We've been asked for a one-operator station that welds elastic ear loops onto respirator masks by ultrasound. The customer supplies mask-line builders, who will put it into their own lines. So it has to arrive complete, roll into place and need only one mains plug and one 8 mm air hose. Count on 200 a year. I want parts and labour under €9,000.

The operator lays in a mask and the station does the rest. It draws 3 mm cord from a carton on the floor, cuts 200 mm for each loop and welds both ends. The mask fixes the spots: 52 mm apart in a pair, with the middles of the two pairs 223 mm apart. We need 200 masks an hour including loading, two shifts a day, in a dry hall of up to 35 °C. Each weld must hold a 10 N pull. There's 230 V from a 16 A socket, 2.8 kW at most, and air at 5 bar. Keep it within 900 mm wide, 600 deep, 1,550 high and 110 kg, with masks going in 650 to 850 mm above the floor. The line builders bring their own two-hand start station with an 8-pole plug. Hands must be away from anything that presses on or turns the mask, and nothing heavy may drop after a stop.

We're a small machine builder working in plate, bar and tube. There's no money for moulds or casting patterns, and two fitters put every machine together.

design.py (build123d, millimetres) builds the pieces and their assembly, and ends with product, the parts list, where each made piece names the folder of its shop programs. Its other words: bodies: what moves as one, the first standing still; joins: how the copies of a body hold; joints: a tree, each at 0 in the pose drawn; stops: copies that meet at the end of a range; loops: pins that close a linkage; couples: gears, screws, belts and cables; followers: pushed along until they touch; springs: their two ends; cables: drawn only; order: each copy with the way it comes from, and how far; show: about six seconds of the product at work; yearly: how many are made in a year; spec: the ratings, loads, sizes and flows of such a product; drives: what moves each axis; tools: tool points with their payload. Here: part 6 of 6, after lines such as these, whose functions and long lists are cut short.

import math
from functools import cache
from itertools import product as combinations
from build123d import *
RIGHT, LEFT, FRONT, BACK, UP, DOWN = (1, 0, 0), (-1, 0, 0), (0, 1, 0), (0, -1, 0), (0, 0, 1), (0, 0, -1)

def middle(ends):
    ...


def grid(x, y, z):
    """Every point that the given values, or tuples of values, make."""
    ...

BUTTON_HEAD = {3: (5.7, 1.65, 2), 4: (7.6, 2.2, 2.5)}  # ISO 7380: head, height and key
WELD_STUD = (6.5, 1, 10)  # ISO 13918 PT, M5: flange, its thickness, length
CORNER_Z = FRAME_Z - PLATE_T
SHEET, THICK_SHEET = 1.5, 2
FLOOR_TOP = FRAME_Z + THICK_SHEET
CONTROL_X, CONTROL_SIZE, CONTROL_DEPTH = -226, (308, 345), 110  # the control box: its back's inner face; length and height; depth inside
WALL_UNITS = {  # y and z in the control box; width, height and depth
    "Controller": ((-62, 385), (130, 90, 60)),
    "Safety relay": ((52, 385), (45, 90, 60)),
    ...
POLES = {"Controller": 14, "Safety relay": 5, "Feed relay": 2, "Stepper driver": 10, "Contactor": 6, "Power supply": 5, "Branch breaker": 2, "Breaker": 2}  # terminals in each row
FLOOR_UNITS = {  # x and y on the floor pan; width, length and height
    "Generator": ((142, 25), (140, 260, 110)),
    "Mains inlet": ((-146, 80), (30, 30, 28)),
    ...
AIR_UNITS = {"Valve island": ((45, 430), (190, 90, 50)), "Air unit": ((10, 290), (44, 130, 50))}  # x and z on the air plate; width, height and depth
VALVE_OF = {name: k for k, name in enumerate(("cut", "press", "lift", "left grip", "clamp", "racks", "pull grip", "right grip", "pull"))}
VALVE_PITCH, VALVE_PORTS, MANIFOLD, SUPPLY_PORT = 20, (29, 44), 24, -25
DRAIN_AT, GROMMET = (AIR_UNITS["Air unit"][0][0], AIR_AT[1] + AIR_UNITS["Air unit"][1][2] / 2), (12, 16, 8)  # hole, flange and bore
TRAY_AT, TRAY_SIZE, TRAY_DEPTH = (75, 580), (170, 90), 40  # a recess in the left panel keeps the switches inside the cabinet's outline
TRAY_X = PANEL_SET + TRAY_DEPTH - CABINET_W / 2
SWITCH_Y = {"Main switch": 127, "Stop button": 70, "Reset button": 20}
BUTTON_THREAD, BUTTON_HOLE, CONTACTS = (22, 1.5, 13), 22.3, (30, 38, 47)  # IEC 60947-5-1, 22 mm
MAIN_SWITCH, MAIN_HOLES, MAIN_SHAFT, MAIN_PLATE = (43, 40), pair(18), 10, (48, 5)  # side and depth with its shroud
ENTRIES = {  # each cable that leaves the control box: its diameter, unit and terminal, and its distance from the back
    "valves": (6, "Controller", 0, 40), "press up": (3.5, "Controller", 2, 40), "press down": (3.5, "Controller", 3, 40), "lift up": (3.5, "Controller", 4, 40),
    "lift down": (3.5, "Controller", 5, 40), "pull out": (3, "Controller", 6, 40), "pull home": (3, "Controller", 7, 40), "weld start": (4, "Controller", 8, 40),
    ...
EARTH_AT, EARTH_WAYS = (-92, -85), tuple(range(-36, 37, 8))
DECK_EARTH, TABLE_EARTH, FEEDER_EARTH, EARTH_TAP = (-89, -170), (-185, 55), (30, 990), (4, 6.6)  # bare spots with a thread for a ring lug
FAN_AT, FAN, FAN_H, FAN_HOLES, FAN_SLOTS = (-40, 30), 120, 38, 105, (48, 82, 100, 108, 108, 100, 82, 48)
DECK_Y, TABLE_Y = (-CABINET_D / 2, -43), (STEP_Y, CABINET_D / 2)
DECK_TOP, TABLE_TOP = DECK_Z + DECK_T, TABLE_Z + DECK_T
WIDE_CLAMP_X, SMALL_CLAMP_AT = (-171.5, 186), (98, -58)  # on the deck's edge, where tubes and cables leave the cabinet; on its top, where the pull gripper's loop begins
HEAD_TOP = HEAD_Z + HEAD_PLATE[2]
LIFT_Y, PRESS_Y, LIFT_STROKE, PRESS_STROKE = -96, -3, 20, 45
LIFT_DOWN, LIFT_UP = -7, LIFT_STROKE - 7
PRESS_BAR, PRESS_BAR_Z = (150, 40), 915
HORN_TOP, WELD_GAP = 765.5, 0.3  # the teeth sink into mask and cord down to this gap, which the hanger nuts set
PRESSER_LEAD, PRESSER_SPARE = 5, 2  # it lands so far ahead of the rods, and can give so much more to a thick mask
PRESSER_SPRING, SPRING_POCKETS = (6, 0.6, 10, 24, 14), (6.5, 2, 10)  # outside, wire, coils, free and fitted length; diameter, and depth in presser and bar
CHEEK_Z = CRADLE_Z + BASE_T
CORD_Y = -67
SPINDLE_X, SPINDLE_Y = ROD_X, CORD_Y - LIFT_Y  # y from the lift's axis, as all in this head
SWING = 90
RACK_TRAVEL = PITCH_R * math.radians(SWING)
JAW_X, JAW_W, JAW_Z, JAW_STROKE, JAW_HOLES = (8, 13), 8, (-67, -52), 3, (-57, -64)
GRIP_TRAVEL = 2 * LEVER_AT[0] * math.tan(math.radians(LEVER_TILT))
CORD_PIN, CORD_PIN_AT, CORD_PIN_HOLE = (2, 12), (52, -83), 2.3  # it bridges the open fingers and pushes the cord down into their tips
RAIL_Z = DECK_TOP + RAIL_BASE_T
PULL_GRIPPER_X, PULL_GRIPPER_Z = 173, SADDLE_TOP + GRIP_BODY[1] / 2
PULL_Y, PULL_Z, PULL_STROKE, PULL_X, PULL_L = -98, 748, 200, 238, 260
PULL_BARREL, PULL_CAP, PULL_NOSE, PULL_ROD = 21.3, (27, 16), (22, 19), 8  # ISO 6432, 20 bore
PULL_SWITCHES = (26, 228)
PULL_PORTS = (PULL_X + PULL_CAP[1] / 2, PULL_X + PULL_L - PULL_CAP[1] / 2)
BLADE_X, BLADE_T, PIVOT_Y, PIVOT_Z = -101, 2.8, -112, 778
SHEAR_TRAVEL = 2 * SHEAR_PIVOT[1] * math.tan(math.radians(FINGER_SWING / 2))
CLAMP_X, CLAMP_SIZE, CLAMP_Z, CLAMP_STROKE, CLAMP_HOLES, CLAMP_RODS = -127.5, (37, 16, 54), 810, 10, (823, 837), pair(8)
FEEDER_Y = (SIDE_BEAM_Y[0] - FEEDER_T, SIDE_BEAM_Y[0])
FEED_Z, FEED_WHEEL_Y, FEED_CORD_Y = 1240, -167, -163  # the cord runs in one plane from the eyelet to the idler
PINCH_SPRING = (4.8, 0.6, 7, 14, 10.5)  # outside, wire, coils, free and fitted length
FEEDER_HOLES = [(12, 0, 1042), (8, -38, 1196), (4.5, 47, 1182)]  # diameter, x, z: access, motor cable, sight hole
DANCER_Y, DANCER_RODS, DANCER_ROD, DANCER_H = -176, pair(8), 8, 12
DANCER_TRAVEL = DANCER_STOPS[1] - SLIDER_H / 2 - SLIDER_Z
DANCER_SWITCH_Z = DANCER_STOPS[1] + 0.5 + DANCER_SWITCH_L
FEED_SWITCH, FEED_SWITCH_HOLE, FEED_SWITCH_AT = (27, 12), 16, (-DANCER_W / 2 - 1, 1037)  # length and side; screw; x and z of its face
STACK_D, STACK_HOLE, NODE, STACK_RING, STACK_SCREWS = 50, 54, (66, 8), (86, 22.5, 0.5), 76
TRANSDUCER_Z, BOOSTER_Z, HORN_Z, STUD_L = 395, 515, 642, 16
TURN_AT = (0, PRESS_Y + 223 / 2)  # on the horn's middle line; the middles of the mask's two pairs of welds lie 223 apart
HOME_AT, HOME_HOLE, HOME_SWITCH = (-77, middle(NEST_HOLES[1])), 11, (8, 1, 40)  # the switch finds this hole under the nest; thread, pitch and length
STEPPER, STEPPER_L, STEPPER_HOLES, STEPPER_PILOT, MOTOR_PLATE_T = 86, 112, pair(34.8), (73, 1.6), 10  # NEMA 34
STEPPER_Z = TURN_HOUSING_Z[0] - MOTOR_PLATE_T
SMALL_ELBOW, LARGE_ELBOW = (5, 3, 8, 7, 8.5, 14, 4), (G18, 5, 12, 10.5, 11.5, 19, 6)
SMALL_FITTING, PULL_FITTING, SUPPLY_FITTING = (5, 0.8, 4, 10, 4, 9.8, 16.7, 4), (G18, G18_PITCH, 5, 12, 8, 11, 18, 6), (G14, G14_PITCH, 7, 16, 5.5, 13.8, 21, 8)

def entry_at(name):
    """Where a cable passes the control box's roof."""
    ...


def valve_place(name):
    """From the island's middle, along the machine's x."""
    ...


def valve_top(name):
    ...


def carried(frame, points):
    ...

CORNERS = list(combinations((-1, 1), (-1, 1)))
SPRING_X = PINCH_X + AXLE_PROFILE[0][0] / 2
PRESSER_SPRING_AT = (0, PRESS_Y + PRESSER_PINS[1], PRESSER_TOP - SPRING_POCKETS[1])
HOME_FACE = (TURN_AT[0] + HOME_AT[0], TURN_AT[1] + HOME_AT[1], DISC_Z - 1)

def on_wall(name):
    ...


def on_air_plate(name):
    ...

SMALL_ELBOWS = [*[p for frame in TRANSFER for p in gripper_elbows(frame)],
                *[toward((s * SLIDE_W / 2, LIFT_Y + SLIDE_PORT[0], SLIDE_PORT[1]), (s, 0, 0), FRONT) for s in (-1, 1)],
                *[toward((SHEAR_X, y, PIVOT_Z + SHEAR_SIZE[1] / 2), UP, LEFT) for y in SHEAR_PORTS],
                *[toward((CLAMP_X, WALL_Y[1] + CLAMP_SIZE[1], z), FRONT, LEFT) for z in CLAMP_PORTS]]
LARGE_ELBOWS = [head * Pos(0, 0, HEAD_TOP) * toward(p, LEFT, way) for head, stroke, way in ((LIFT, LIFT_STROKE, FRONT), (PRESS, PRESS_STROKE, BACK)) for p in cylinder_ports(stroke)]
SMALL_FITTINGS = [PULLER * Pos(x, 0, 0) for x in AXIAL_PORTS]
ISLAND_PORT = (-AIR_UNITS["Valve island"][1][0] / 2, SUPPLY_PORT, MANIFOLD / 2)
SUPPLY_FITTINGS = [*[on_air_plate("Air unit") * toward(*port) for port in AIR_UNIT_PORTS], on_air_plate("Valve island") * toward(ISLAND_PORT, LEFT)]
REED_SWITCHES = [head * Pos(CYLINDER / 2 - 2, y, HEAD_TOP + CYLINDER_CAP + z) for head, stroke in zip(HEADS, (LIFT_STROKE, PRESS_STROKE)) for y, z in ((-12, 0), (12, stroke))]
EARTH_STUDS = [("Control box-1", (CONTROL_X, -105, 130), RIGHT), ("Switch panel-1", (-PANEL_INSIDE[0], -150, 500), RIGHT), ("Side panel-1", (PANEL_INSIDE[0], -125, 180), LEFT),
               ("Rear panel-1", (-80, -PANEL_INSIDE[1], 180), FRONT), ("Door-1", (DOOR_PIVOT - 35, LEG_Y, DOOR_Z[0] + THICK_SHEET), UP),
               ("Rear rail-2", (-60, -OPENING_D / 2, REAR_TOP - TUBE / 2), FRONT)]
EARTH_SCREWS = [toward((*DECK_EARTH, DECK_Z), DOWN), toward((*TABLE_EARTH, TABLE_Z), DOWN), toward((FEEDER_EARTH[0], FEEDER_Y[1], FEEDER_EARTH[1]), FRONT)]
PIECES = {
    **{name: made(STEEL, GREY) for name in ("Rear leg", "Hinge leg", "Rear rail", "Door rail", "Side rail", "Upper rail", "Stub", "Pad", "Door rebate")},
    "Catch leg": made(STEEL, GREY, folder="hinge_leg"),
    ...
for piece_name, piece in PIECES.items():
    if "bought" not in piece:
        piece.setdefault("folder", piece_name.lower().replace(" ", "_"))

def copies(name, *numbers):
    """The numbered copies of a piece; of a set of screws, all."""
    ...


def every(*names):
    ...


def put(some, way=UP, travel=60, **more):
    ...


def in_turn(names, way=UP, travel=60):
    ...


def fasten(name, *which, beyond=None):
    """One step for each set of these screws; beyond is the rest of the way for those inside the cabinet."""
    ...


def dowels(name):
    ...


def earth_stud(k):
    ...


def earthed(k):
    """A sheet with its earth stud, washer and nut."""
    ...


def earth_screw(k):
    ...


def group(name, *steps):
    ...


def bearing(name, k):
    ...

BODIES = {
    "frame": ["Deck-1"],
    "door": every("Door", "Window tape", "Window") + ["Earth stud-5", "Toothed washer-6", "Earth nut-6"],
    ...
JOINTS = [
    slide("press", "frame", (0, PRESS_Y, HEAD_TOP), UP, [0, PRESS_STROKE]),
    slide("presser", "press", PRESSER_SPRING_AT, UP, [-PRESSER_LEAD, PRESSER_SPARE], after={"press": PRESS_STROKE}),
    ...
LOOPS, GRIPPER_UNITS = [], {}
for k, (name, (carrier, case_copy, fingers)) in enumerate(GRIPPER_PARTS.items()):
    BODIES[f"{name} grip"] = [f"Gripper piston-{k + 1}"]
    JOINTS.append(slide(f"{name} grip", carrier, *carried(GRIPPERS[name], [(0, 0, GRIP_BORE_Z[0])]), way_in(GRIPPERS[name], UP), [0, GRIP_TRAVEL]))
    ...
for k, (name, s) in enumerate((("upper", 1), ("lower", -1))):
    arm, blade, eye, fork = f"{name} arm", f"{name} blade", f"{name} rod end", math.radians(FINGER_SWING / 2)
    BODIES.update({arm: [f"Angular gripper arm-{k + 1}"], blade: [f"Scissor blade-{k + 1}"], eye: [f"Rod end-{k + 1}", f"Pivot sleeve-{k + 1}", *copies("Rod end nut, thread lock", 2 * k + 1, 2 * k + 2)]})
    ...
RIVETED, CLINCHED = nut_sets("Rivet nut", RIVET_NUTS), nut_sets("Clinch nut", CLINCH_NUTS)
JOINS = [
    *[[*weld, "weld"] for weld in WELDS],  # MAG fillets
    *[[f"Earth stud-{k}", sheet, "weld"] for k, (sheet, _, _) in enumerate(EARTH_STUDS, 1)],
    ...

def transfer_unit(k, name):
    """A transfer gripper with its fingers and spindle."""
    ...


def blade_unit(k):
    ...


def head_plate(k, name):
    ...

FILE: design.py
# The frame is coated before its rivet nuts are set, and deck and table are shimmed level on their pads; the shims are left out
ORDER = [step for steps in (
    group("frame",
          put(copies("Corner plate", 1, 2, 3, 4)), put(copies("Rear leg", 1, 2) + every("Hinge leg", "Catch leg")),
          put(every("Rear rail", "Door rail"), UP, 650), put(copies("Side rail", 1, 3), UP, 650), put(["Rear rail-2", "Door rail-2"], UP, 120), put(copies("Side rail", 2, 4), UP, 120),
          put(copies("Stub", 1, 2)), put(copies("Upper rail", 1, 2)), put(copies("Pad", *range(1, 9))), put("Door rebate", FRONT), earth_stud(6), *[put(nuts, way, 15) for _, nuts, way in RIVETED],
          *[put([f"Castor {part}-{k}" for part in ("plate", "fork", "wheel")], DOWN) for k in (1, 2, 3, 4)], fasten("Castor screw"),
          *[group(f"foot {k}", put([f"Levelling foot-{k}"]), put([f"Foot nut-{k}"])) + put(f"@foot {k}", DOWN) for k in (1, 2, 3, 4)]),
    put("@frame"),
    group("left panel", earthed(2), put("Switch tray", RIGHT), put(every("Main switch handle", "Stop button", "Reset button"), LEFT), put(every("Main switch", "Stop contacts", "Reset contact"), RIGHT),
          fasten("Main switch screw")),
    put("@left panel", LEFT, 120), group("right panel", earthed(3)), put("@right panel", RIGHT),
    *[fasten("Side panel screw", k, beyond=[(0, -sy * 10, 0), (-sx * 80, 0, 0), (0, sy * 100, 0)]) for k, (sx, sy) in enumerate(CORNERS)],
    group("floor", put("Floor pan"), put(*CLINCHED[0][1:], 15), put("Drain grommet", UP, 10), put(every(*FLOOR_UNITS, "Fan"), UP, 30), fasten("Floor unit screw"),
          put("Fan guard", UP, 30), fasten("Fan screw"), put(copies("Fan nut", 1, 2, 3, 4), DOWN, 20), fasten("Earth stud screw"), in_turn(("Toothed washer", "Earth nut"), UP, 50),
          group("air plate", put("Air plate"), put(*CLINCHED[3][1:], 15), put(every(*AIR_UNITS), FRONT), fasten("Air unit screw"), put(["Supply fitting-1"], LEFT, 20), put(copies("Supply fitting", 2, 3), RIGHT, 20)),
          put("@air plate", UP, 120), fasten("Air plate screw")),
    put("@floor", path=[(0, 0, 38), (0, -450, 0)]), *[fasten("Floor screw", k, beyond=[(0, 0, 30), (0, s * 80, 0)]) for k, s in enumerate((-1, 1))],
    group("rear panel", earthed(4)), put("@rear panel", BACK), *[fasten("Rear panel screw", k, beyond=[(x, 0, 0), (0, 450, 0)]) for k, x in enumerate((60, -20))],
    group("controls", earthed(1), *[put(*nuts[1:], 15) for nuts in CLINCHED[1:3]], put(every(*WALL_UNITS), RIGHT, 130), fasten("Wall unit screw"), put(copies("Lid standoff", 1, 2, 3, 4), RIGHT, 130),
          put("Entry strip"), fasten("Entry strip screw")),
    put("@controls", path=[(0, 0, 50), (25, 0, 0), (0, 400, 0)]), fasten("Control box screw", beyond=[(0, 0, 44), (100, 0, 0), (0, 400, 0)]),
    put("Control lid", path=[(6, 0, 0), (0, 0, 30), (0, 400, 0)]), fasten("Lid screw", beyond=[(0, 0, 30), (0, 400, 0)]),
    group("deck", put("Deck"), put(dowels("deck"), UP, 20), put(copies("Rear post", 1, 2)), fasten("Rear post screw"), put(copies("Rear hanger", 1, 2), DOWN), fasten("Rear hanger screw"),
          earth_screw(1), put(copies("Wide tube clamp", 1, 2), FRONT, 30), put("Small tube clamp"), fasten("Tube clamp screw")),  # they are tightened once the tubes are in
    put("@deck", UP, 120), fasten("Deck screw"),
    group("turner",
          put("Turner housing"), put(bearing("Turner", 2), UP, 30), put("Turner shaft", UP, 70), put(bearing("Turner", 1), DOWN, 60), put("Turner circlip", DOWN, 50), put("Coupling", DOWN, 50),
          put("Turner flange"), fasten("Turner flange screw"), put("Motor plate", DOWN), fasten("Motor plate screw"), put(every("Stepper motor", "Stepper rotor"), DOWN), fasten("Stepper screw")),
    group("table", put("Table"), put(copies("Front post", 1, 2)), fasten("Front post screw"), put(copies("Front hanger", 1, 2), DOWN), fasten("Front hanger screw"),
          earth_screw(2), put("Home switch", DOWN), put("@turner", DOWN), fasten("Turner screw"), put("Apron"), fasten("Apron screw")),
    put("@table", UP, 400), fasten("Table screw"),
    *[group(f"hanger {k}", put([f"Hanger bar-{k}"]), put([f"Hanger rod-{k}"], DOWN, 30), put([f"Hanger nut-{3 * k - 2}"], DOWN, 160), put([f"Hanger nut-{3 * k - 1}"], DOWN, 100))
      + put(f"@hanger {k}", path=[(0, 0, -15), (0, 330, 0)]) for k in (1, 2)],
    fasten("Hanger bar screw", beyond=[(30, 0, 0), (0, 330, 0)]),
    group("stack", put("Stack plate"), put("Booster", UP, 90), put("Stack ring", UP, 100), fasten("Stack ring screw"), put("Horn", UP, 30), put("Transducer", DOWN, 30)),
    put("@stack", path=[(0, 0, -90), (40, 0, 0), (0, 0, -130), (0, 300, 0)]), put(copies("Hanger nut", 3, 6), path=[(0, 0, -80), (0, 250, 0)]),  # the stack comes out the same way, through the door
    put("Turntable"), fasten("Turntable screw"), put("Nest"), put(copies("Mask clip", 1, 2)), fasten("Nest screw, thread lock"),
    put("Cord former", UP, 100), fasten("Former screw"),
    group("cutter",
          put("Cutter plate"), in_turn(("Clamp wall", "Lower clamp plate")), fasten("Wall screw"),
          group("cord clamp", put(every("Clamp cylinder", "Clamp rods")), put("Upper clamp plate", DOWN), fasten("Upper jaw screw"), put(copies("Small elbow", 9, 10), FRONT, 20)),
          put("@cord clamp", FRONT), fasten("Clamp cylinder screw"), put(copies("Cord guide", 1, 2), FRONT), fasten("Cord guide screw")),
    group("pull unit",
          put("Rail base"), put("Profile rail"), fasten("Rail screw"), put(["Rail block-1"], LEFT, 180), put(["Rail block-2"], RIGHT, 180), put("Rail stop"), fasten("Rail stop screw"),
          put("Absorber seat"), fasten("Seat screw"), put(every("Shock absorber", "Absorber plunger"), LEFT, 220), put("Absorber nut", RIGHT, 40),
          group("carriage", put("Carriage"),
                group("pull gripper", put(GRIPPER_UNITS["pull"]), put("Right pull finger", FRONT, 30), put("Left pull finger", BACK, 30), fasten("Finger screw", 4, 5)),
                put("@pull gripper"), fasten("Pull gripper screw"), put(copies("Small fitting", 1, 2), RIGHT, 20), put("Pull joint", RIGHT, 30)),
          put("@carriage"), fasten("Carriage screw"),
          put("@cutter"), fasten("Cutter plate screw"), put("Cutter lock"), fasten("Lock tie screw"), put(copies("Lock washer", 1, 2)), fasten("Lock screw"),
          put("Pivot post"), fasten("Pivot post screw"),
          put(["Thrust bush-1"], RIGHT, 30), blade_unit(1), put("@blade 1", path=[(25, 0, 0), (0, 0, 120)]), blade_unit(2), put("@blade 2", path=[(45, 0, 0), (0, 0, 120)]),
          put(["Thrust bush-2"], RIGHT, 30), put("Wave washer", RIGHT, 30), put("Scissor pivot", RIGHT, 40),
          put(every("Angular gripper", "Angular gripper piston") + copies("Angular gripper arm", 1, 2), LEFT, 160), put(copies("Rod end nut, thread lock", 2, 4), LEFT, 160),
          put("Scissor mount", UP, 120), fasten("Mount screw"), fasten("Angular gripper screw"), put(copies("Small elbow", 7, 8), UP, 20)),
    put("@pull unit", UP, 300), fasten("Rail base screw"),
    group("pull drive", put("Cylinder foot"), put(every("Pull cylinder", "Pull rod"), RIGHT), put(copies("Pull reed switch", 1, 2), UP, 30),
          put(copies("Switch band", 1, 2), in_place="opened"), put("Nose nut", LEFT), put("Pull rod nut", LEFT, 30)),
    put("Foot spacer"), put("@pull drive", RIGHT), fasten("Cylinder foot screw"), group("guard", put("Guard"), put("Guard rest", DOWN)), put("@guard"), fasten("Guard screw"), put(copies("Straight fitting", 1, 2), FRONT, 30),
    group("transfer head",
          put("Cradle base"), put(dowels("cradle"), UP, 20), put(copies("Cheek", 1, 2)), fasten("Cradle base screw"), put(dowels("cheeks"), UP, 20),
          put("Bearing plate", DOWN), put(copies("Bearing housing", 1, 2), DOWN), fasten("Housing screw"),
          # A tube anvil through the open housing backs the lower inner ring while the spindle goes in; the upper bearing follows, on both its rings, with the spindle's flange in a fork
          *[put(bearing("Spindle", 2 * k - 1), DOWN, 30) + transfer_unit(k, name) + put(f"@{name} gripper", DOWN, 80) + put(bearing("Spindle", 2 * k), UP, 60) for k, name in ((1, "left"), (2, "right"))],
          put(copies("Spindle circlip", 1, 2)), put(copies("Pinion", 1, 2)), fasten("Pinion screw, thread lock"),
          put("Stop block"), fasten("Stop block screw"), fasten("Stop screw, thread lock"), put(copies("Slide bracket", 1, 2), BACK), fasten("Bracket screw"),
          put(every("Slide cylinder", "Slide table"), UP, 80), fasten("Slide screw"), put(["Small elbow-5"], LEFT, 20), put(["Small elbow-6"], RIGHT, 20),
          group("racks", put("Rack carrier"), put(["Rack-1"], LEFT), put(["Rack-2"], RIGHT), fasten("Rack screw")), put("@racks"), fasten("Carrier screw"),
          group("lift bar", put("Cradle bar"), put(copies("Guide shaft", 1, 2)), fasten("Lift shaft screw, thread lock")), put("@lift bar"), fasten("Cradle bar screw")),
    group("press head", put("Press bar"), put(copies("Presser bush", 1, 2), UP, 30), put("Presser spring", DOWN, 30), put("Presser", DOWN), put(copies("Presser screw", 1, 2), UP, 40),
          put(copies("Guide shaft", 3, 4)), fasten("Press shaft screw, thread lock"), put(copies("Pressure rod", 1, 2), DOWN), fasten("Pressure rod screw, thread lock")),
    group("bridge", put(every("Rear beam", "Front beam")), put(dowels("beams"), UP, 20), put(copies("Side beam", 1, 2)), fasten("Side beam screw"), put(dowels("side beams"), UP, 20),
          head_plate(1, "Lift"), put("@Lift plate", UP, 100), head_plate(2, "Press"), put("@Press plate", UP, 120), fasten("Cylinder plate screw"),
          put("@press head", DOWN, 240), put("@transfer head", DOWN, 380)),
    put("@bridge", UP, 200), fasten("Rear beam screw"), fasten("Front beam screw"), put("Bridge eyelet"), fasten("Tab screw", 1),
    group("feeder",
          put("Feeder plate"), put(every("Feed motor", "Feed motor shaft"), BACK), fasten("Feed motor screw"), put("Feed wheel", FRONT), fasten("Feed wheel screw, thread lock"),
          group("lever", put("Pinch lever"), put("Pinch axle", FRONT), fasten("Axle screw")), put("Lever spacer", BACK), put("@lever", BACK), put("Lever pivot", BACK),
          group("pinch wheel", put("Pinch wheel"), put(bearing("Pinch", 1), BACK, 20), put(bearing("Pinch", 2), FRONT, 20)), put("@pinch wheel", FRONT), put("Pinch circlip", FRONT, 30),
          put("Pinch spring", RIGHT, 30), fasten("Spring screw, thread lock"), put("Idler", FRONT), put("Idler pivot", FRONT), put("Eyelet tab"), fasten("Tab screw", 0),
          put("Cable bush", FRONT, 20), put("Feed switch", FRONT, 20), fasten("Feed switch screw"), earth_screw(3),
          put("Guide arm", RIGHT), fasten("Arm screw"), put("Spool rod", LEFT, 30), fasten("Arm clamp screw"),
          group("dancer", put("Dancer head"), put(copies("Dancer rod", 1, 2), DOWN, 30), fasten("Dancer set screw", 0), put("Upper dancer stop", DOWN, 110), fasten("Dancer set screw", 2),
                put("Dancer weight", DOWN, 80), put("Lower dancer stop", DOWN, 30), fasten("Dancer set screw", 1),
                put("Dancer switch", UP, 20), put("Dancer pulley", FRONT), put("Pulley pivot", FRONT)),
          put("@dancer", FRONT), fasten("Dancer head screw")),
    put("@feeder", BACK, 100), fasten("Feeder screw"),
    put("Door catch", FRONT), fasten("Catch screw"),
    group("door", earthed(5), put("Window tape", BACK), put("Window", path=[(0, -1, 0), (0, 0, 4), (0, -60, 0)]), put(["Door bush-1"], DOWN, 20), put(["Door bush-2"], UP, 20)), put("@door", FRONT),
    *[fasten("Door screw, thread lock", k, beyond=[(0, -30, 0), (0, 0, z), (100, 0, 0)]) for k, z in enumerate((528, 12))],  # they go in with the door open
    put(copies("Left cable tie", 1, 2) + copies("Right cable tie", 1, 2), in_place="tied"),
) for step in steps]

# ---- Cables and air tubes, all
# All live terminals lie in the control box, under its screwed lid. The main switch is shrouded, and generator and transducer are closed and plugged.
# 230 V, 16 A, 3 x 1.5 mm2: inlet - main switch - C16 breaker - contactor - generator (9.7 A) - coaxial cable - transducer.
# 230 V, 6 A, 3 x 0.75 mm2: C16 breaker - C6 branch breaker - power supply (0.4 A); and through the contactor's other two poles
#   the stepper driver (2 A) - motor and encoder cable - stepper, and the fused relay - feed motor (0.1 A).
# 24 V, 3.1 A, from the power supply, which limits its current: controller (0.3 A), safety controller (0.2 A), nine valve coils (0.9 A), dump valve (0.1 A),
#   contactor coil (0.2 A), fan (0.25 A) and nine switches.
# Controller outputs: seven valves, press request, lift request, step, direction, feed relay, weld start.
# Controller inputs: six reed switches, feed switch, dancer switch, home switch, start, stop, weld done, driver alarm. After each stop the turntable seeks the home switch.
# Safety controller inputs: the stop button in the left panel, the reset button, the contactor's mirror contact, the two requests, the press's lower reed switch,
#   and through the pendant socket the two-hand start and second stop button of the plug-in station, which is not drawn.
# Its safe outputs: the contactor's coil with the dump valve, the driver's torque, the press valve and the lift valve; these valves have leads of their own.
#   The turntable and the valves of press and lift get current only while both hands are on the station.
# A stop cuts every motor and the generator, dumps the air, and stays latched until the reset button is pressed. The check valves hold press, lift and pull
#   where they are, and the air comes back by soft start.
# Earth, one wire to each terminal: inlet - earth bar - control box and the earth cores of supply, driver, generator and motors; earth bar - bonding bar - floor pan,
#   three panels, door, frame, deck, table and feeder plate.
# Air, 5 bar: inlet - filter regulator - valve island - two tubes to each of the nine cylinders. The filter drains through the floor.
# Tubes and leads cross the cabinet behind the stack, and leave its way to the door free.
BEND = 3.6  # radius of a bend, in diameters
LANE_X, LANE_Y, LANE_Z = (181, 174, 167), (-36, -29, -22), (968, 961, 954)  # up behind the front posts and across behind the front beam
OUTER_LANE_Y, GAP_Y = -40.5, -168  # nearest the deck's edge; between control box and rear panel
TUBE_LEVELS, LEAD_LEVELS, OVER_LID, OVER_TUBES = (523, 6), (497, 3.6), 478, 606  # the lowest and the pitch of the runs across the cabinet; single runs
LOOP_X = (SMALL_CLAMP_AT[0] + 7, 205)  # the pull gripper's tubes lie on the deck from here to there


def run(body, corners, radius):
    """Points with their headings along straight lines whose corners are rounded."""
    points = [Vector(p) for p in corners]
    ways = [(b - a).normalized() for a, b in zip(points, points[1:])]
    marks = [(points[0], ways[0])]
    for corner, before, after in zip(points[1:], ways, ways[1:]):
        half = math.radians(before.get_angle(after)) / 2
        reach, inward = radius * math.tan(half), (after - before).normalized()
        marks += [(corner - before * reach, before), (corner + inward * radius * (1 / math.cos(half) - 1), (before + after).normalized()), (corner + after * reach, after)]
    marks.append((points[-1], ways[-1]))
    apart = [mark for mark, following in zip(marks, marks[1:]) if (following[0] - mark[0]).dot(mark[1]) > 0.5] + marks[-1:]
    return [[body, [round(v, 2) for v in p], [round(v, 3) for v in way]] for p, way in apart]


def cable(d, finish, corners, *moving):
    """Fixed along its corners; a free span leads on to the corners on a moving body."""
    return {"d": d, "finish": finish, "through": run("frame", corners, BEND * d) + (run(*moving, BEND * d) if moving else [])}


def hose(d, corners, *moving):
    return cable(d, "clear", corners, *moving)


def wire(d, corners):
    return cable(d, "light grey rubber", corners)


def green(corners, *moving):
    return cable(3, "green rubber", corners, *moving)


def valve_port(name, port):
    return carried(on_air_plate("Valve island"), [(-valve_place(name), valve_top(name) + 6, VALVE_PORTS[port])])[0]


def from_valve(name, port, x, y):
    """From a valve's port to the foot of a riser; the further it has to go, the higher it runs."""
    start, rank = valve_port(name, port), VALVE_OF[name] if x < 0 else len(VALVE_OF) - 1 - VALVE_OF[name]
    z = TUBE_LEVELS[0] + TUBE_LEVELS[1] * (2 * rank + 1 - port)
    return [start, (*start[:2], z), (x, start[1], z), (x, y, z)]


def riser(name, port, side, lane, place):
    x, y = side * LANE_X[place], LANE_Y[lane] + 3 * (side > 0) * (2 - lane) + 2 * (side > 0)
    return [*from_valve(name, port, x, y), (x, y, LANE_Z[place])]


def mouth(place, size):
    return carried(place, [(0, 0, size[6])])[0]


def outlet(place, size):
    return carried(place, [(size[5], 0, size[3])])[0]


def terminal(name, pole, side, out):
    """A wall unit's terminal in its upper (1) or lower (-1) row, and the corner that stands so far off the plate."""
    (y, z), (w, h, depth) = WALL_UNITS[name]
    y, z = y + w * ((pole + 0.5) / POLES[name] - 0.5), z + side * (h / 2 - 7)
    return [(CONTROL_X + depth - 12, y, z), (CONTROL_X + out, y, z)]


def jumper(d, out, first, second):
    return wire(d, terminal(*first, out) + terminal(*second, out)[::-1])


def floor_top(name, dx=0, dy=0):
    (x, y), (_, _, h) = FLOOR_UNITS[name]
    return (x + dx, y + dy, FLOOR_TOP + h)


def earth(way, z, *rest):
    """From a way of the bonding bar up to a height, and on."""
    start = floor_top("Bonding bar", EARTH_WAYS[way])
    return green([start, (*start[:2], z), *rest[0]], *rest[1:])


def box_earth(way, out):
    """A way of the earth bar, and the corner that stands so far off the box's back."""
    return carried(on_wall("Earth bar"), grid(EARTH_WAYS[way], 0, (WALL_UNITS["Earth bar"][1][2], out)))


def leaving(name, z):
    """From its unit up through the entry strip, to a height."""
    _, unit, pole, out = ENTRIES[name]
    (_, at), (_, h, depth) = WALL_UNITS[unit]
    start = [(*entry_at(name), at + h / 2)] if out < depth - 12 else terminal(unit, pole, 1, out)
    return [*start, (*entry_at(name), z)]


def lead(name, z, *rest):
    return wire(ENTRIES[name][0], [*leaving(name, z), *rest])


def across(name, level, x, y, *rest):
    """A switch's lead: across the cabinet to a right-hand riser, and on."""
    z = LEAD_LEVELS[0] + LEAD_LEVELS[1] * level
    return lead(name, z, (x, min(entry_at(name)[1], y - 24), z), (x, y, z), *rest)


def round_tubes(name, x, z, riser_y, *rest):
    """A feeder switch's lead: up outside the tubes, and over them to its riser."""
    y = entry_at(name)[1]
    return lead(name, OVER_LID, (x, y, OVER_LID), (x, y, z - 24), (x, riser_y - 28, z - 24), (x, riser_y - 28, z), (-LANE_X[1], riser_y - 28, z), (-LANE_X[1], riser_y, z), *rest)


def to_air_plate(name, z, down, *rest):
    """Along the box's roof, over its lid and down to a corner."""
    x, y = entry_at(name)
    return lead(name, z, (x + 38, y, z), (x + 38, down[1], z), (*down[:2], z), down, *rest)


def head_hose(name, port, lane):
    x, y, z = outlet(LARGE_ELBOWS[2 * lane - 2 + port], LARGE_ELBOW)
    gap_y, up = y + (3 - 2 * lane) * 22, riser(name, 1 - port, -1, lane, 1 - port)
    return hose(6, [*up, (-115, *up[-1][1:]), (x - 9 * port, gap_y, up[-1][2]), *[(x - 9, gap_y, HEAD_TOP + 4)] * port, (x, gap_y, z), (x, y, z)])


def gripper_hose(name, port, side, lane):
    x, y, z = outlet(SMALL_ELBOWS[side + 1 + port], SMALL_ELBOW)
    up, drop, top = riser(f"{name} grip", port, side, lane, 2), side * (90 + 5 * port), z + BEND * 4 + 0.6 * port
    return hose(4, [*up, (drop, *up[-1][1:]), (drop, up[-1][1], CHEEK_Z)], f"{name} turn", [(x + side * 10, y + 15, top), (x, y, top), (x, y, z)])


def slide_hose(port, side):
    x, y, z = outlet(SMALL_ELBOWS[4 + port], SMALL_ELBOW)
    up = riser("racks", port, side, 0, 2)
    return hose(4, [*up, (side * 100, *up[-1][1:])], "lift", [(side * 55, y + 50, z), (side * 55, y + 15, z), (x, y + 15, z), (x, y, z)])


def pull_grip_hose(port):
    """Between the clamp on the deck and the gripper it rolls in an upright loop, 58 across, which goes half as far as the carriage."""
    end, start = mouth(SMALL_FITTINGS[port], SMALL_FITTING), valve_port("pull grip", port)
    x, y, z, edge = 40 + 8 * port, SMALL_CLAMP_AT[1] + 4 * port - 2, DECK_TOP + 2, DECK_Y[1] + 6
    fixed = [start, (*start[:2], 520 - 12 * port), (x, edge, 625), (x, edge, z + 18), (x + 20, y, z + 12), (SMALL_CLAMP_AT[0] - 14, y, z), (LOOP_X[0], y, z)]
    return hose(4, fixed, "pull", [(LOOP_X[1], *end[1:]), end])


def head_switch(k):
    x, y, z = carried(REED_SWITCHES[k], [(0, 0, 22)])[0]
    at_x, at_y, over, gap_y = LANE_X[k % 2], (-28, -22)[k // 2], LANE_Z[k % 2], (-56, -43)[k // 2] + 4 * (k % 2)
    return across(("lift down", "lift up", "press down", "press up")[k], (3, 2, 1, 0)[k], at_x, at_y, (at_x, at_y, over), (38 + 4 * (k % 2), gap_y, over), (38 + 4 * (k % 2), gap_y, z + 26),
                  (x + 8, y, z + 26), (x + 1, y, z))


def pull_switch(k):
    way = 1 - 2 * k
    x, z, at_x = PULL_X + PULL_SWITCHES[k] + way * 20, PULL_Z + PULL_BARREL / 2 + 2.5, 187 + 18.8 * k
    inside = [(PULL_X + 66, PULL_Y + 20, PULL_Z - 6), (x - 60, PULL_Y + 20, PULL_Z - 6), (x - 30, PULL_Y + 20, z)] if k else [(x + 11, PULL_Y + 21, z)]
    return across(("pull out", "pull home")[k], 4 + k, at_x, -39, (at_x, -39, RAIL_Z + 3 - 4 * k), (PULL_X + 6 + 4 * k, -44, RAIL_Z + 3 - 4 * k), (PULL_X + 30 + 6 * k, PULL_Y + 21, RAIL_Z + 5), *inside,
                  (x + way * 11, PULL_Y, z), (x, PULL_Y, z))


PULL_INLETS = [(x, PULL_Y + PULL_CAP[0] / 2 + PULL_FITTING[6], PULL_Z) for x in PULL_PORTS]
SHEAR_INLETS, CLAMP_INLETS = ([outlet(SMALL_ELBOWS[k + port], SMALL_ELBOW) for port in (0, 1)] for k in (6, 8))
AIR_IN, AIR_OUT, ISLAND_IN = (mouth(place, SUPPLY_FITTING) for place in SUPPLY_FITTINGS)
MOTOR_LEAD, SWITCH_TOP = FEEDER_HOLES[1][1:], (0, DANCER_Y, DANCER_SWITCH_Z)
SWITCH_TAIL, FEEDER_LANE = (FEED_SWITCH_AT[0] - FEED_SWITCH[0], FEEDER_Y[1] + FEED_SWITCH[1] / 2, FEED_SWITCH_AT[1]), -170
LUGS = [tuple(p + WELD_STUD[2] * v for p, v in zip(foot, way)) for _, foot, way in EARTH_STUDS]
DECK_LUG, TABLE_LUG, FEEDER_LUG = (carried(place, [(0, 0, 0.5 + BUTTON_HEAD[4][1])])[0] for place in EARTH_SCREWS)
GLAND = (TURN_AT[0] - STEPPER / 2 - 27, TURN_AT[1], STEPPER_Z + 7 - STEPPER_L)

GENERATOR_SIDE = floor_top("Generator")[0] - FLOOR_UNITS["Generator"][1][0] / 2
ISLAND_END = carried(on_air_plate("Valve island"), [(-ISLAND_PORT[0], *ISLAND_PORT[1:])])[0]
PRESS_COIL, LIFT_COIL = carried(on_air_plate("Valve island"), [(-valve_place(name), -AIR_UNITS["Valve island"][1][1] / 2, MANIFOLD + 10) for name in ("press", "lift")])
DUMP_COIL = carried(on_air_plate("Air unit"), [(AIR_UNITS["Air unit"][1][0] / 2, 15, 44)])[0]
MAIN_BACK, MAIN_FOOT, CONTACTS_FOOT = TRAY_X + SHEET + MAIN_SWITCH[1], TRAY_AT[1] - MAIN_SWITCH[0] / 2, TRAY_AT[1] - CONTACTS[1] / 2
PENDANT_END = terminal("Safety relay", 3, -1, FLOOR_UNITS["Pendant socket"][0][0] - CONTROL_X)
INLET_EARTH = floor_top("Mains inlet", -10, -10)
CABLES = [
    hose(8, [floor_top("Air inlet"), (floor_top("Air inlet")[0], *AIR_IN[1:]), AIR_IN]),
    hose(8, [AIR_OUT, (ISLAND_IN[0] + 30, *AIR_OUT[1:]), (ISLAND_IN[0] + 30, *ISLAND_IN[1:]), ISLAND_IN]),
    hose(6, [(*DRAIN_AT, AIR_UNITS["Air unit"][0][1] - AIR_UNITS["Air unit"][1][1] / 2), (*DRAIN_AT, CORNER_Z)]),
    *[head_hose(name, port, lane) for name, lane in (("lift", 1), ("press", 2)) for port in (0, 1)],
    *[gripper_hose(name, port, side, 1 + port) for name, side in (("left", -1), ("right", 1)) for port in (0, 1)],
    slide_hose(0, -1), slide_hose(1, 1), pull_grip_hose(0), pull_grip_hose(1),
    hose(6, [*from_valve("pull", 0, 201, -32), (201, -32, 728), (PULL_PORTS[0], -40, PULL_Z), PULL_INLETS[0]]),
    hose(6, [*from_valve("pull", 1, 194, -22), (194, -22, 736), (270, -22, PULL_Z), (PULL_PORTS[1], -44, PULL_Z), PULL_INLETS[1]]),
    hose(4, [*from_valve("clamp", 1, -158, -37), (-158, -37, 770), (-167, *CLAMP_INLETS[0][1:]), CLAMP_INLETS[0]]),
    hose(4, [*from_valve("clamp", 0, -190, -36), (-190, -36, 725), (-178, -46, 790), (-178, *CLAMP_INLETS[1][1:]), CLAMP_INLETS[1]]),
    *[hose(4, [*from_valve("cut", port, x, y), (x, y, end[2]), (x, *end[1:]), end]) for port, (x, y, end) in enumerate(zip((-157.5, -153), (-21, -28), SHEAR_INLETS))],

    wire(8, [floor_top("Mains inlet"), (*FLOOR_UNITS["Mains inlet"][0], 170), (*entry_at("to switch"), 215), (*entry_at("to switch"), TRAY_AT[1]), (MAIN_BACK, entry_at("to switch")[1], TRAY_AT[1])]),
    lead("from switch", MAIN_FOOT),
    jumper(8, 100, ("Breaker", 1, -1), ("Contactor", 2, -1)),
    jumper(8, 88, ("Breaker", 0, -1), ("Branch breaker", 1, 1)),
    jumper(6, 78, ("Branch breaker", 0, -1), ("Power supply", 4, -1)),
    jumper(6, 97, ("Branch breaker", 1, -1), ("Contactor", 0, -1)),
    jumper(6, 87, ("Contactor", 0, 1), ("Stepper driver", 8, 1)),
    jumper(6, 95, ("Contactor", 1, 1), ("Feed relay", 1, 1)),
    lead("generator", 495, (entry_at("generator")[0], 174, 495), (entry_at("generator")[0], 174, 136), (-60, 174, 136), (0, 120, 136), (GENERATOR_SIDE, 120, 136)),
    wire(6, [floor_top("Generator", -30, 50), (112, 75, 330), (60, PRESS_Y, 380), (60, PRESS_Y, TRANSDUCER_Z + 50), (STACK_D / 2 + 5, PRESS_Y, TRANSDUCER_Z + 50)]),
    lead("stepper", GLAND[2], (entry_at("stepper")[0], *GLAND[1:]), GLAND),
    lead("feed motor", 485, (-214, entry_at("feed motor")[1], 485), (-214, entry_at("feed motor")[1], OVER_TUBES), (-LANE_X[0], -76, OVER_TUBES), (-LANE_X[0], LANE_Y[0], OVER_TUBES),
         (-LANE_X[0], LANE_Y[0], LANE_Z[0]), (-112, LANE_Y[0], LANE_Z[0]), (-112, -152, LANE_Z[0]), (MOTOR_LEAD[0], -152, LANE_Z[0]), (MOTOR_LEAD[0], -152, 995), (MOTOR_LEAD[0], FEEDER_LANE + 6, 1020),
         (MOTOR_LEAD[0], FEEDER_LANE + 6, MOTOR_LEAD[1]), (MOTOR_LEAD[0], -212, MOTOR_LEAD[1]), (-25, -255, MOTOR_LEAD[1] - 12), (-25, -255, 1214.3)),

    jumper(4, 100, ("Power supply", 0, 1), ("Controller", 0, -1)),
    jumper(4, 104, ("Power supply", 4, 1), ("Safety relay", 2, -1)),
    jumper(3, 103, ("Controller", 3, -1), ("Feed relay", 1, -1)),
    jumper(4, 66, ("Controller", 8, -1), ("Stepper driver", 0, 1)),
    jumper(4, 64, ("Safety relay", 0, -1), ("Controller", 13, -1)),
    jumper(3, 62, ("Safety relay", 1, -1), ("Stepper driver", 7, 1)),
    jumper(3, 72, ("Safety relay", 4, -1), ("Contactor", 5, 1)),
    wire(4, [floor_top("Pendant socket"), (*FLOOR_UNITS["Pendant socket"][0], 150), (*PENDANT_END[1][:2], 200), *PENDANT_END[::-1]]),
    lead("stop", CONTACTS_FOOT),
    lead("reset", 510, (entry_at("reset")[0], SWITCH_Y["Reset button"], 510), (entry_at("reset")[0], SWITCH_Y["Reset button"], CONTACTS_FOOT)),
    lead("valves", 486, (-80, entry_at("valves")[1], 486), (-80, *ISLAND_END[1:]), ISLAND_END),
    to_air_plate("press valve", 488, (-96, -61, 360), (*PRESS_COIL[:2], 360), PRESS_COIL),
    to_air_plate("lift valve", 493, (-84, -56, 354), (*LIFT_COIL[:2], 354), LIFT_COIL),
    to_air_plate("dump valve", 483, (-102, -66, DUMP_COIL[2]), (-50, *DUMP_COIL[1:]), DUMP_COIL),
    lead("weld start", OVER_LID, (-108, -56, OVER_LID), (-108, -56, 165), (GENERATOR_SIDE, -56, 165)),
    lead("fan", OVER_LID, (-80, entry_at("fan")[1], OVER_LID), (-80, entry_at("fan")[1], 142), (-80, FAN_AT[1] - FAN / 2, 142)),
    lead("home switch", 530, (-168, 40, 545), (-168, HOME_FACE[1], 690), (*HOME_FACE[:2], 690), (*HOME_FACE[:2], HOME_FACE[2] - HOME_SWITCH[2])),
    round_tubes("dancer switch", -210, OVER_TUBES + 8, LANE_Y[0], (-LANE_X[1], LANE_Y[0], LANE_Z[1]), (-104, LANE_Y[0], LANE_Z[1]), (-104, -145, LANE_Z[1]), (-28, -145, LANE_Z[1]), (-28, -145, 990),
                (-28, FEEDER_LANE - 2, 1020), (-28, FEEDER_LANE - 2, 1060), (-28, FEEDER_Y[1] + 3, 1085), (-28, FEEDER_Y[1] + 3, 1154), (0, FEEDER_Y[1] + 3, 1154), (*SWITCH_TOP[:2], 1138), SWITCH_TOP),
    round_tubes("feed switch", -214, OVER_TUBES + 14, OUTER_LANE_Y, (-LANE_X[1], OUTER_LANE_Y, LANE_Z[2]), (-118, OUTER_LANE_Y, LANE_Z[2]), (-118, -139, LANE_Z[2]), (-60, -139, LANE_Z[2]), (-60, -139, 990),
                (-60, SWITCH_TAIL[1], 990), (-60, *SWITCH_TAIL[1:]), SWITCH_TAIL),
    *[head_switch(k) for k in range(4)], pull_switch(0), pull_switch(1),

    green([INLET_EARTH, (*INLET_EARTH[:2], 150), (-156, 40, 150), *box_earth(9, 60)[::-1]]),
    green([*box_earth(0, 30), (LUGS[0][0] + 20, *LUGS[0][1:]), LUGS[0]]),
    green([*box_earth(1, 45), (*entry_at("earth"), 130), (*entry_at("earth"), OVER_LID - 4), (-72, entry_at("earth")[1], OVER_LID - 4), (-72, entry_at("earth")[1], 210),
           (*floor_top("Bonding bar", EARTH_WAYS[7])[:2], 210), floor_top("Bonding bar", EARTH_WAYS[7])]),
    earth(0, 136, [(EARTH_AT[0] + 6, EARTH_AT[1], 136), (EARTH_AT[0] + 6, EARTH_AT[1], FLOOR_TOP + 3)]),
    earth(1, 150, [(LUGS[3][0], -115, LUGS[3][2]), LUGS[3]]),
    earth(2, 188, [(-104, -110, 188), (-104, GAP_Y, 188), (-104, GAP_Y, LUGS[1][2]), (-200, *LUGS[1][1:]), LUGS[1]]),
    earth(3, 192, [(-99, -114, 192), (-99, GAP_Y, 192), (-99, GAP_Y, 665), (-204, -120, 665), (-204, TABLE_EARTH[1], 665), (*TABLE_EARTH, 700), TABLE_LUG]),
    earth(4, 196, [(-94, -118, 196), (-94, GAP_Y, 196), (-94, GAP_Y, 628), (-LANE_X[2], -110, 628), (-LANE_X[2], OUTER_LANE_Y, 628), (-LANE_X[2], OUTER_LANE_Y, 947), (-124, OUTER_LANE_Y, 947),
                   (-124, -133, 947), (-70, -133, 947), (-70, -133, FEEDER_LUG[2]), (FEEDER_LUG[0], -133, FEEDER_LUG[2]), FEEDER_LUG]),
    earth(5, 200, [(DECK_EARTH[0], -122, 200), (*DECK_EARTH, 200), DECK_LUG]),
    earth(6, 204, [(-84, -126, 204), (-84, GAP_Y, 204), (-84, GAP_Y, 620), (LUGS[5][0], -150, LUGS[5][2]), LUGS[5]]),
    earth(8, 152, [(45, -60, 152), (45, 170, 152), (100, 170, 152), (135, 180, 200)], "door", [(*LUGS[4][:2], LUGS[4][2] + 25), LUGS[4]]),
    earth(9, LUGS[2][2], [(60, *LUGS[2][1:]), LUGS[2]]),
]

product = {
    "name": "Ultrasonic ear-loop welder, an automated assembly station for masks",
    "yearly": 200,
    "pieces": PIECES,
    "bodies": BODIES,
    "joins": JOINS,
    "joints": JOINTS,
    "loops": LOOPS,
    "stops": [{"joint": "racks", "at": RACK_TRAVEL, "between": ["Slide table-1", "Stop screw, thread lock-1"]},
              {"joint": "presser", "at": -PRESSER_LEAD, "between": ["Presser screw-1", "Presser bush-1"]},
              {"joint": "presser", "at": PRESSER_SPARE, "between": ["Presser-1", "Press bar-1"]},
              {"joint": "dancer", "at": 0, "between": ["Dancer weight-1", "Lower dancer stop-1"]},
              {"joint": "dancer", "at": DANCER_TRAVEL, "between": ["Dancer weight-1", "Upper dancer stop-1"]},
              {"joint": "door", "at": 0, "between": ["Door-1", "Door catch-1"]}],
    "couples": [{"follows": "left turn", "drive": "racks", "ratio": SWING / RACK_TRAVEL, "between": ["Pinion-1", "Rack-1"]},
                {"follows": "right turn", "drive": "racks", "ratio": SWING / RACK_TRAVEL, "between": ["Pinion-2", "Rack-2"]},
                {"follows": "pinch wheel", "drive": "feed", "friction": True, "between": ["Pinch wheel-1", "Feed wheel-1"]}],
    "followers": [{"joint": "absorber", "between": ["Absorber plunger-1", "Carriage-1"], "toward": -1}, {"joint": "presser", "between": ["Presser-1", "Horn-1"], "toward": -1}],
    "springs": [{"copy": "Pinch spring-1", "from": ["frame", (SPRING_X + PINCH_SPRING[4], middle(FEEDER_Y), FEED_Z)], "to": ["pinch lever", (SPRING_X, middle(FEEDER_Y), FEED_Z)]},
                {"copy": "Presser spring-1", "from": ["presser", PRESSER_SPRING_AT], "to": ["press", (*PRESSER_SPRING_AT[:2], PRESS_BAR_Z + SPRING_POCKETS[2])]}],
    "drives": [
        {"joint": "press", "by": ["Press cylinder-1", "Press rod-1"], "rated": 528, "peak": 633, "speed": 150},
        {"joint": "lift", "by": ["Lift cylinder-1", "Lift rod-1"], "rated": 528, "peak": 633, "speed": 150},
        {"joint": "racks", "by": ["Slide cylinder-1", "Slide table-1"], "rated": 100, "peak": 120, "speed": 60},
        {"joint": "pull", "by": ["Pull cylinder-1", "Pull rod-1"], "rated": 157, "peak": 188, "speed": 400},  # it draws the cord on its return, with 132 N
        {"joint": "clamp", "by": ["Clamp cylinder-1", "Clamp rods-1"], "rated": 28, "peak": 34, "speed": 150},
        {"joint": "cut", "by": ["Angular gripper-1", "Angular gripper piston-1"], "rated": 132, "peak": 158, "speed": 50},
        *[{"joint": f"{name} grip", "by": unit[:2], "rated": 86, "peak": 103, "speed": 30} for name, unit in GRIPPER_UNITS.items()],
        {"joint": "feed", "by": ["Feed motor-1", "Feed motor shaft-1"], "rated": 0.5, "peak": 0.6, "speed": 540},
        {"joint": "mask turn", "by": ["Stepper motor-1", "Stepper rotor-1"], "rated": 4, "peak": 8, "speed": 360},
    ],
    "tools": [{"on": "Right finger-1", "at": (SPINDLE_X[0] + JAW_STROKE, CORD_Y + CORD_PIN_AT[0], PIVOT_Z), "payload_kg": 0.005},
              {"on": "Right finger-2", "at": (SPINDLE_X[1] + JAW_STROKE, CORD_Y + CORD_PIN_AT[0], PIVOT_Z), "payload_kg": 0.005},
              {"on": "Right pull finger-1", "at": (PULL_GRIPPER_X - 86, CORD_Y + JAW_STROKE, PIVOT_Z), "payload_kg": 0.005}],
    "cables": CABLES,
    "order": ORDER,
    # The clamp keeps the cord's end until the pull gripper has it. The pull takes 200 mm in 0.5 s against the feed's 137, and the dancer makes up the rest by rising 32.
    # The feed switch stops the motor 13 mm above the dancer's lower stop; the dancer switch halts the cycle when the cord snags.
    # At the lower end of the lift the cord pins push the cord into the fingertips, which hold it 5 mm over the horn.
    "show": [
        {"move": {"clamp": CLAMP_STROKE, "press": PRESS_STROKE, "lift": LIFT_UP, "dancer": 13}, "seconds": 0.5},
        {"move": {"pull": PULL_STROKE, "racks": RACK_TRAVEL, "mask turn": 180}, "seconds": 1},
        {"move": {"pull grip": GRIP_TRAVEL}, "seconds": 0.2},
        {"move": {"clamp": 0}, "seconds": 0.2},
        {"move": {"pull": 0, "feed": 270, "dancer": 45}, "seconds": 0.5},
        {"move": {"lift": LIFT_DOWN, "feed": 395, "dancer": 13}, "seconds": 0.4},
        {"move": {"left grip": GRIP_TRAVEL, "right grip": GRIP_TRAVEL, "clamp": CLAMP_STROKE}, "seconds": 0.3},
        {"move": {"cut": SHEAR_TRAVEL}, "seconds": 0.3},
        {"move": {"cut": 0, "pull grip": 0, "lift": LIFT_UP}, "seconds": 0.3},
        {"move": {"racks": 0}, "seconds": 0.6},
        {"move": {"lift": LIFT_DOWN}, "seconds": 0.3},
        {"move": {"press": 0}, "seconds": 0.6},
        {"move": {"left grip": 0, "right grip": 0}, "seconds": 0.4},
    ],
    "spec": {"size": [812, 544, 1394], "grams": 95000, "volts": 230, "watts": 2800, "loads": [{"on": "Horn-1", "newtons": 633, "way": DOWN, "at": (0, PRESS_Y, HORN_TOP)}]},
}
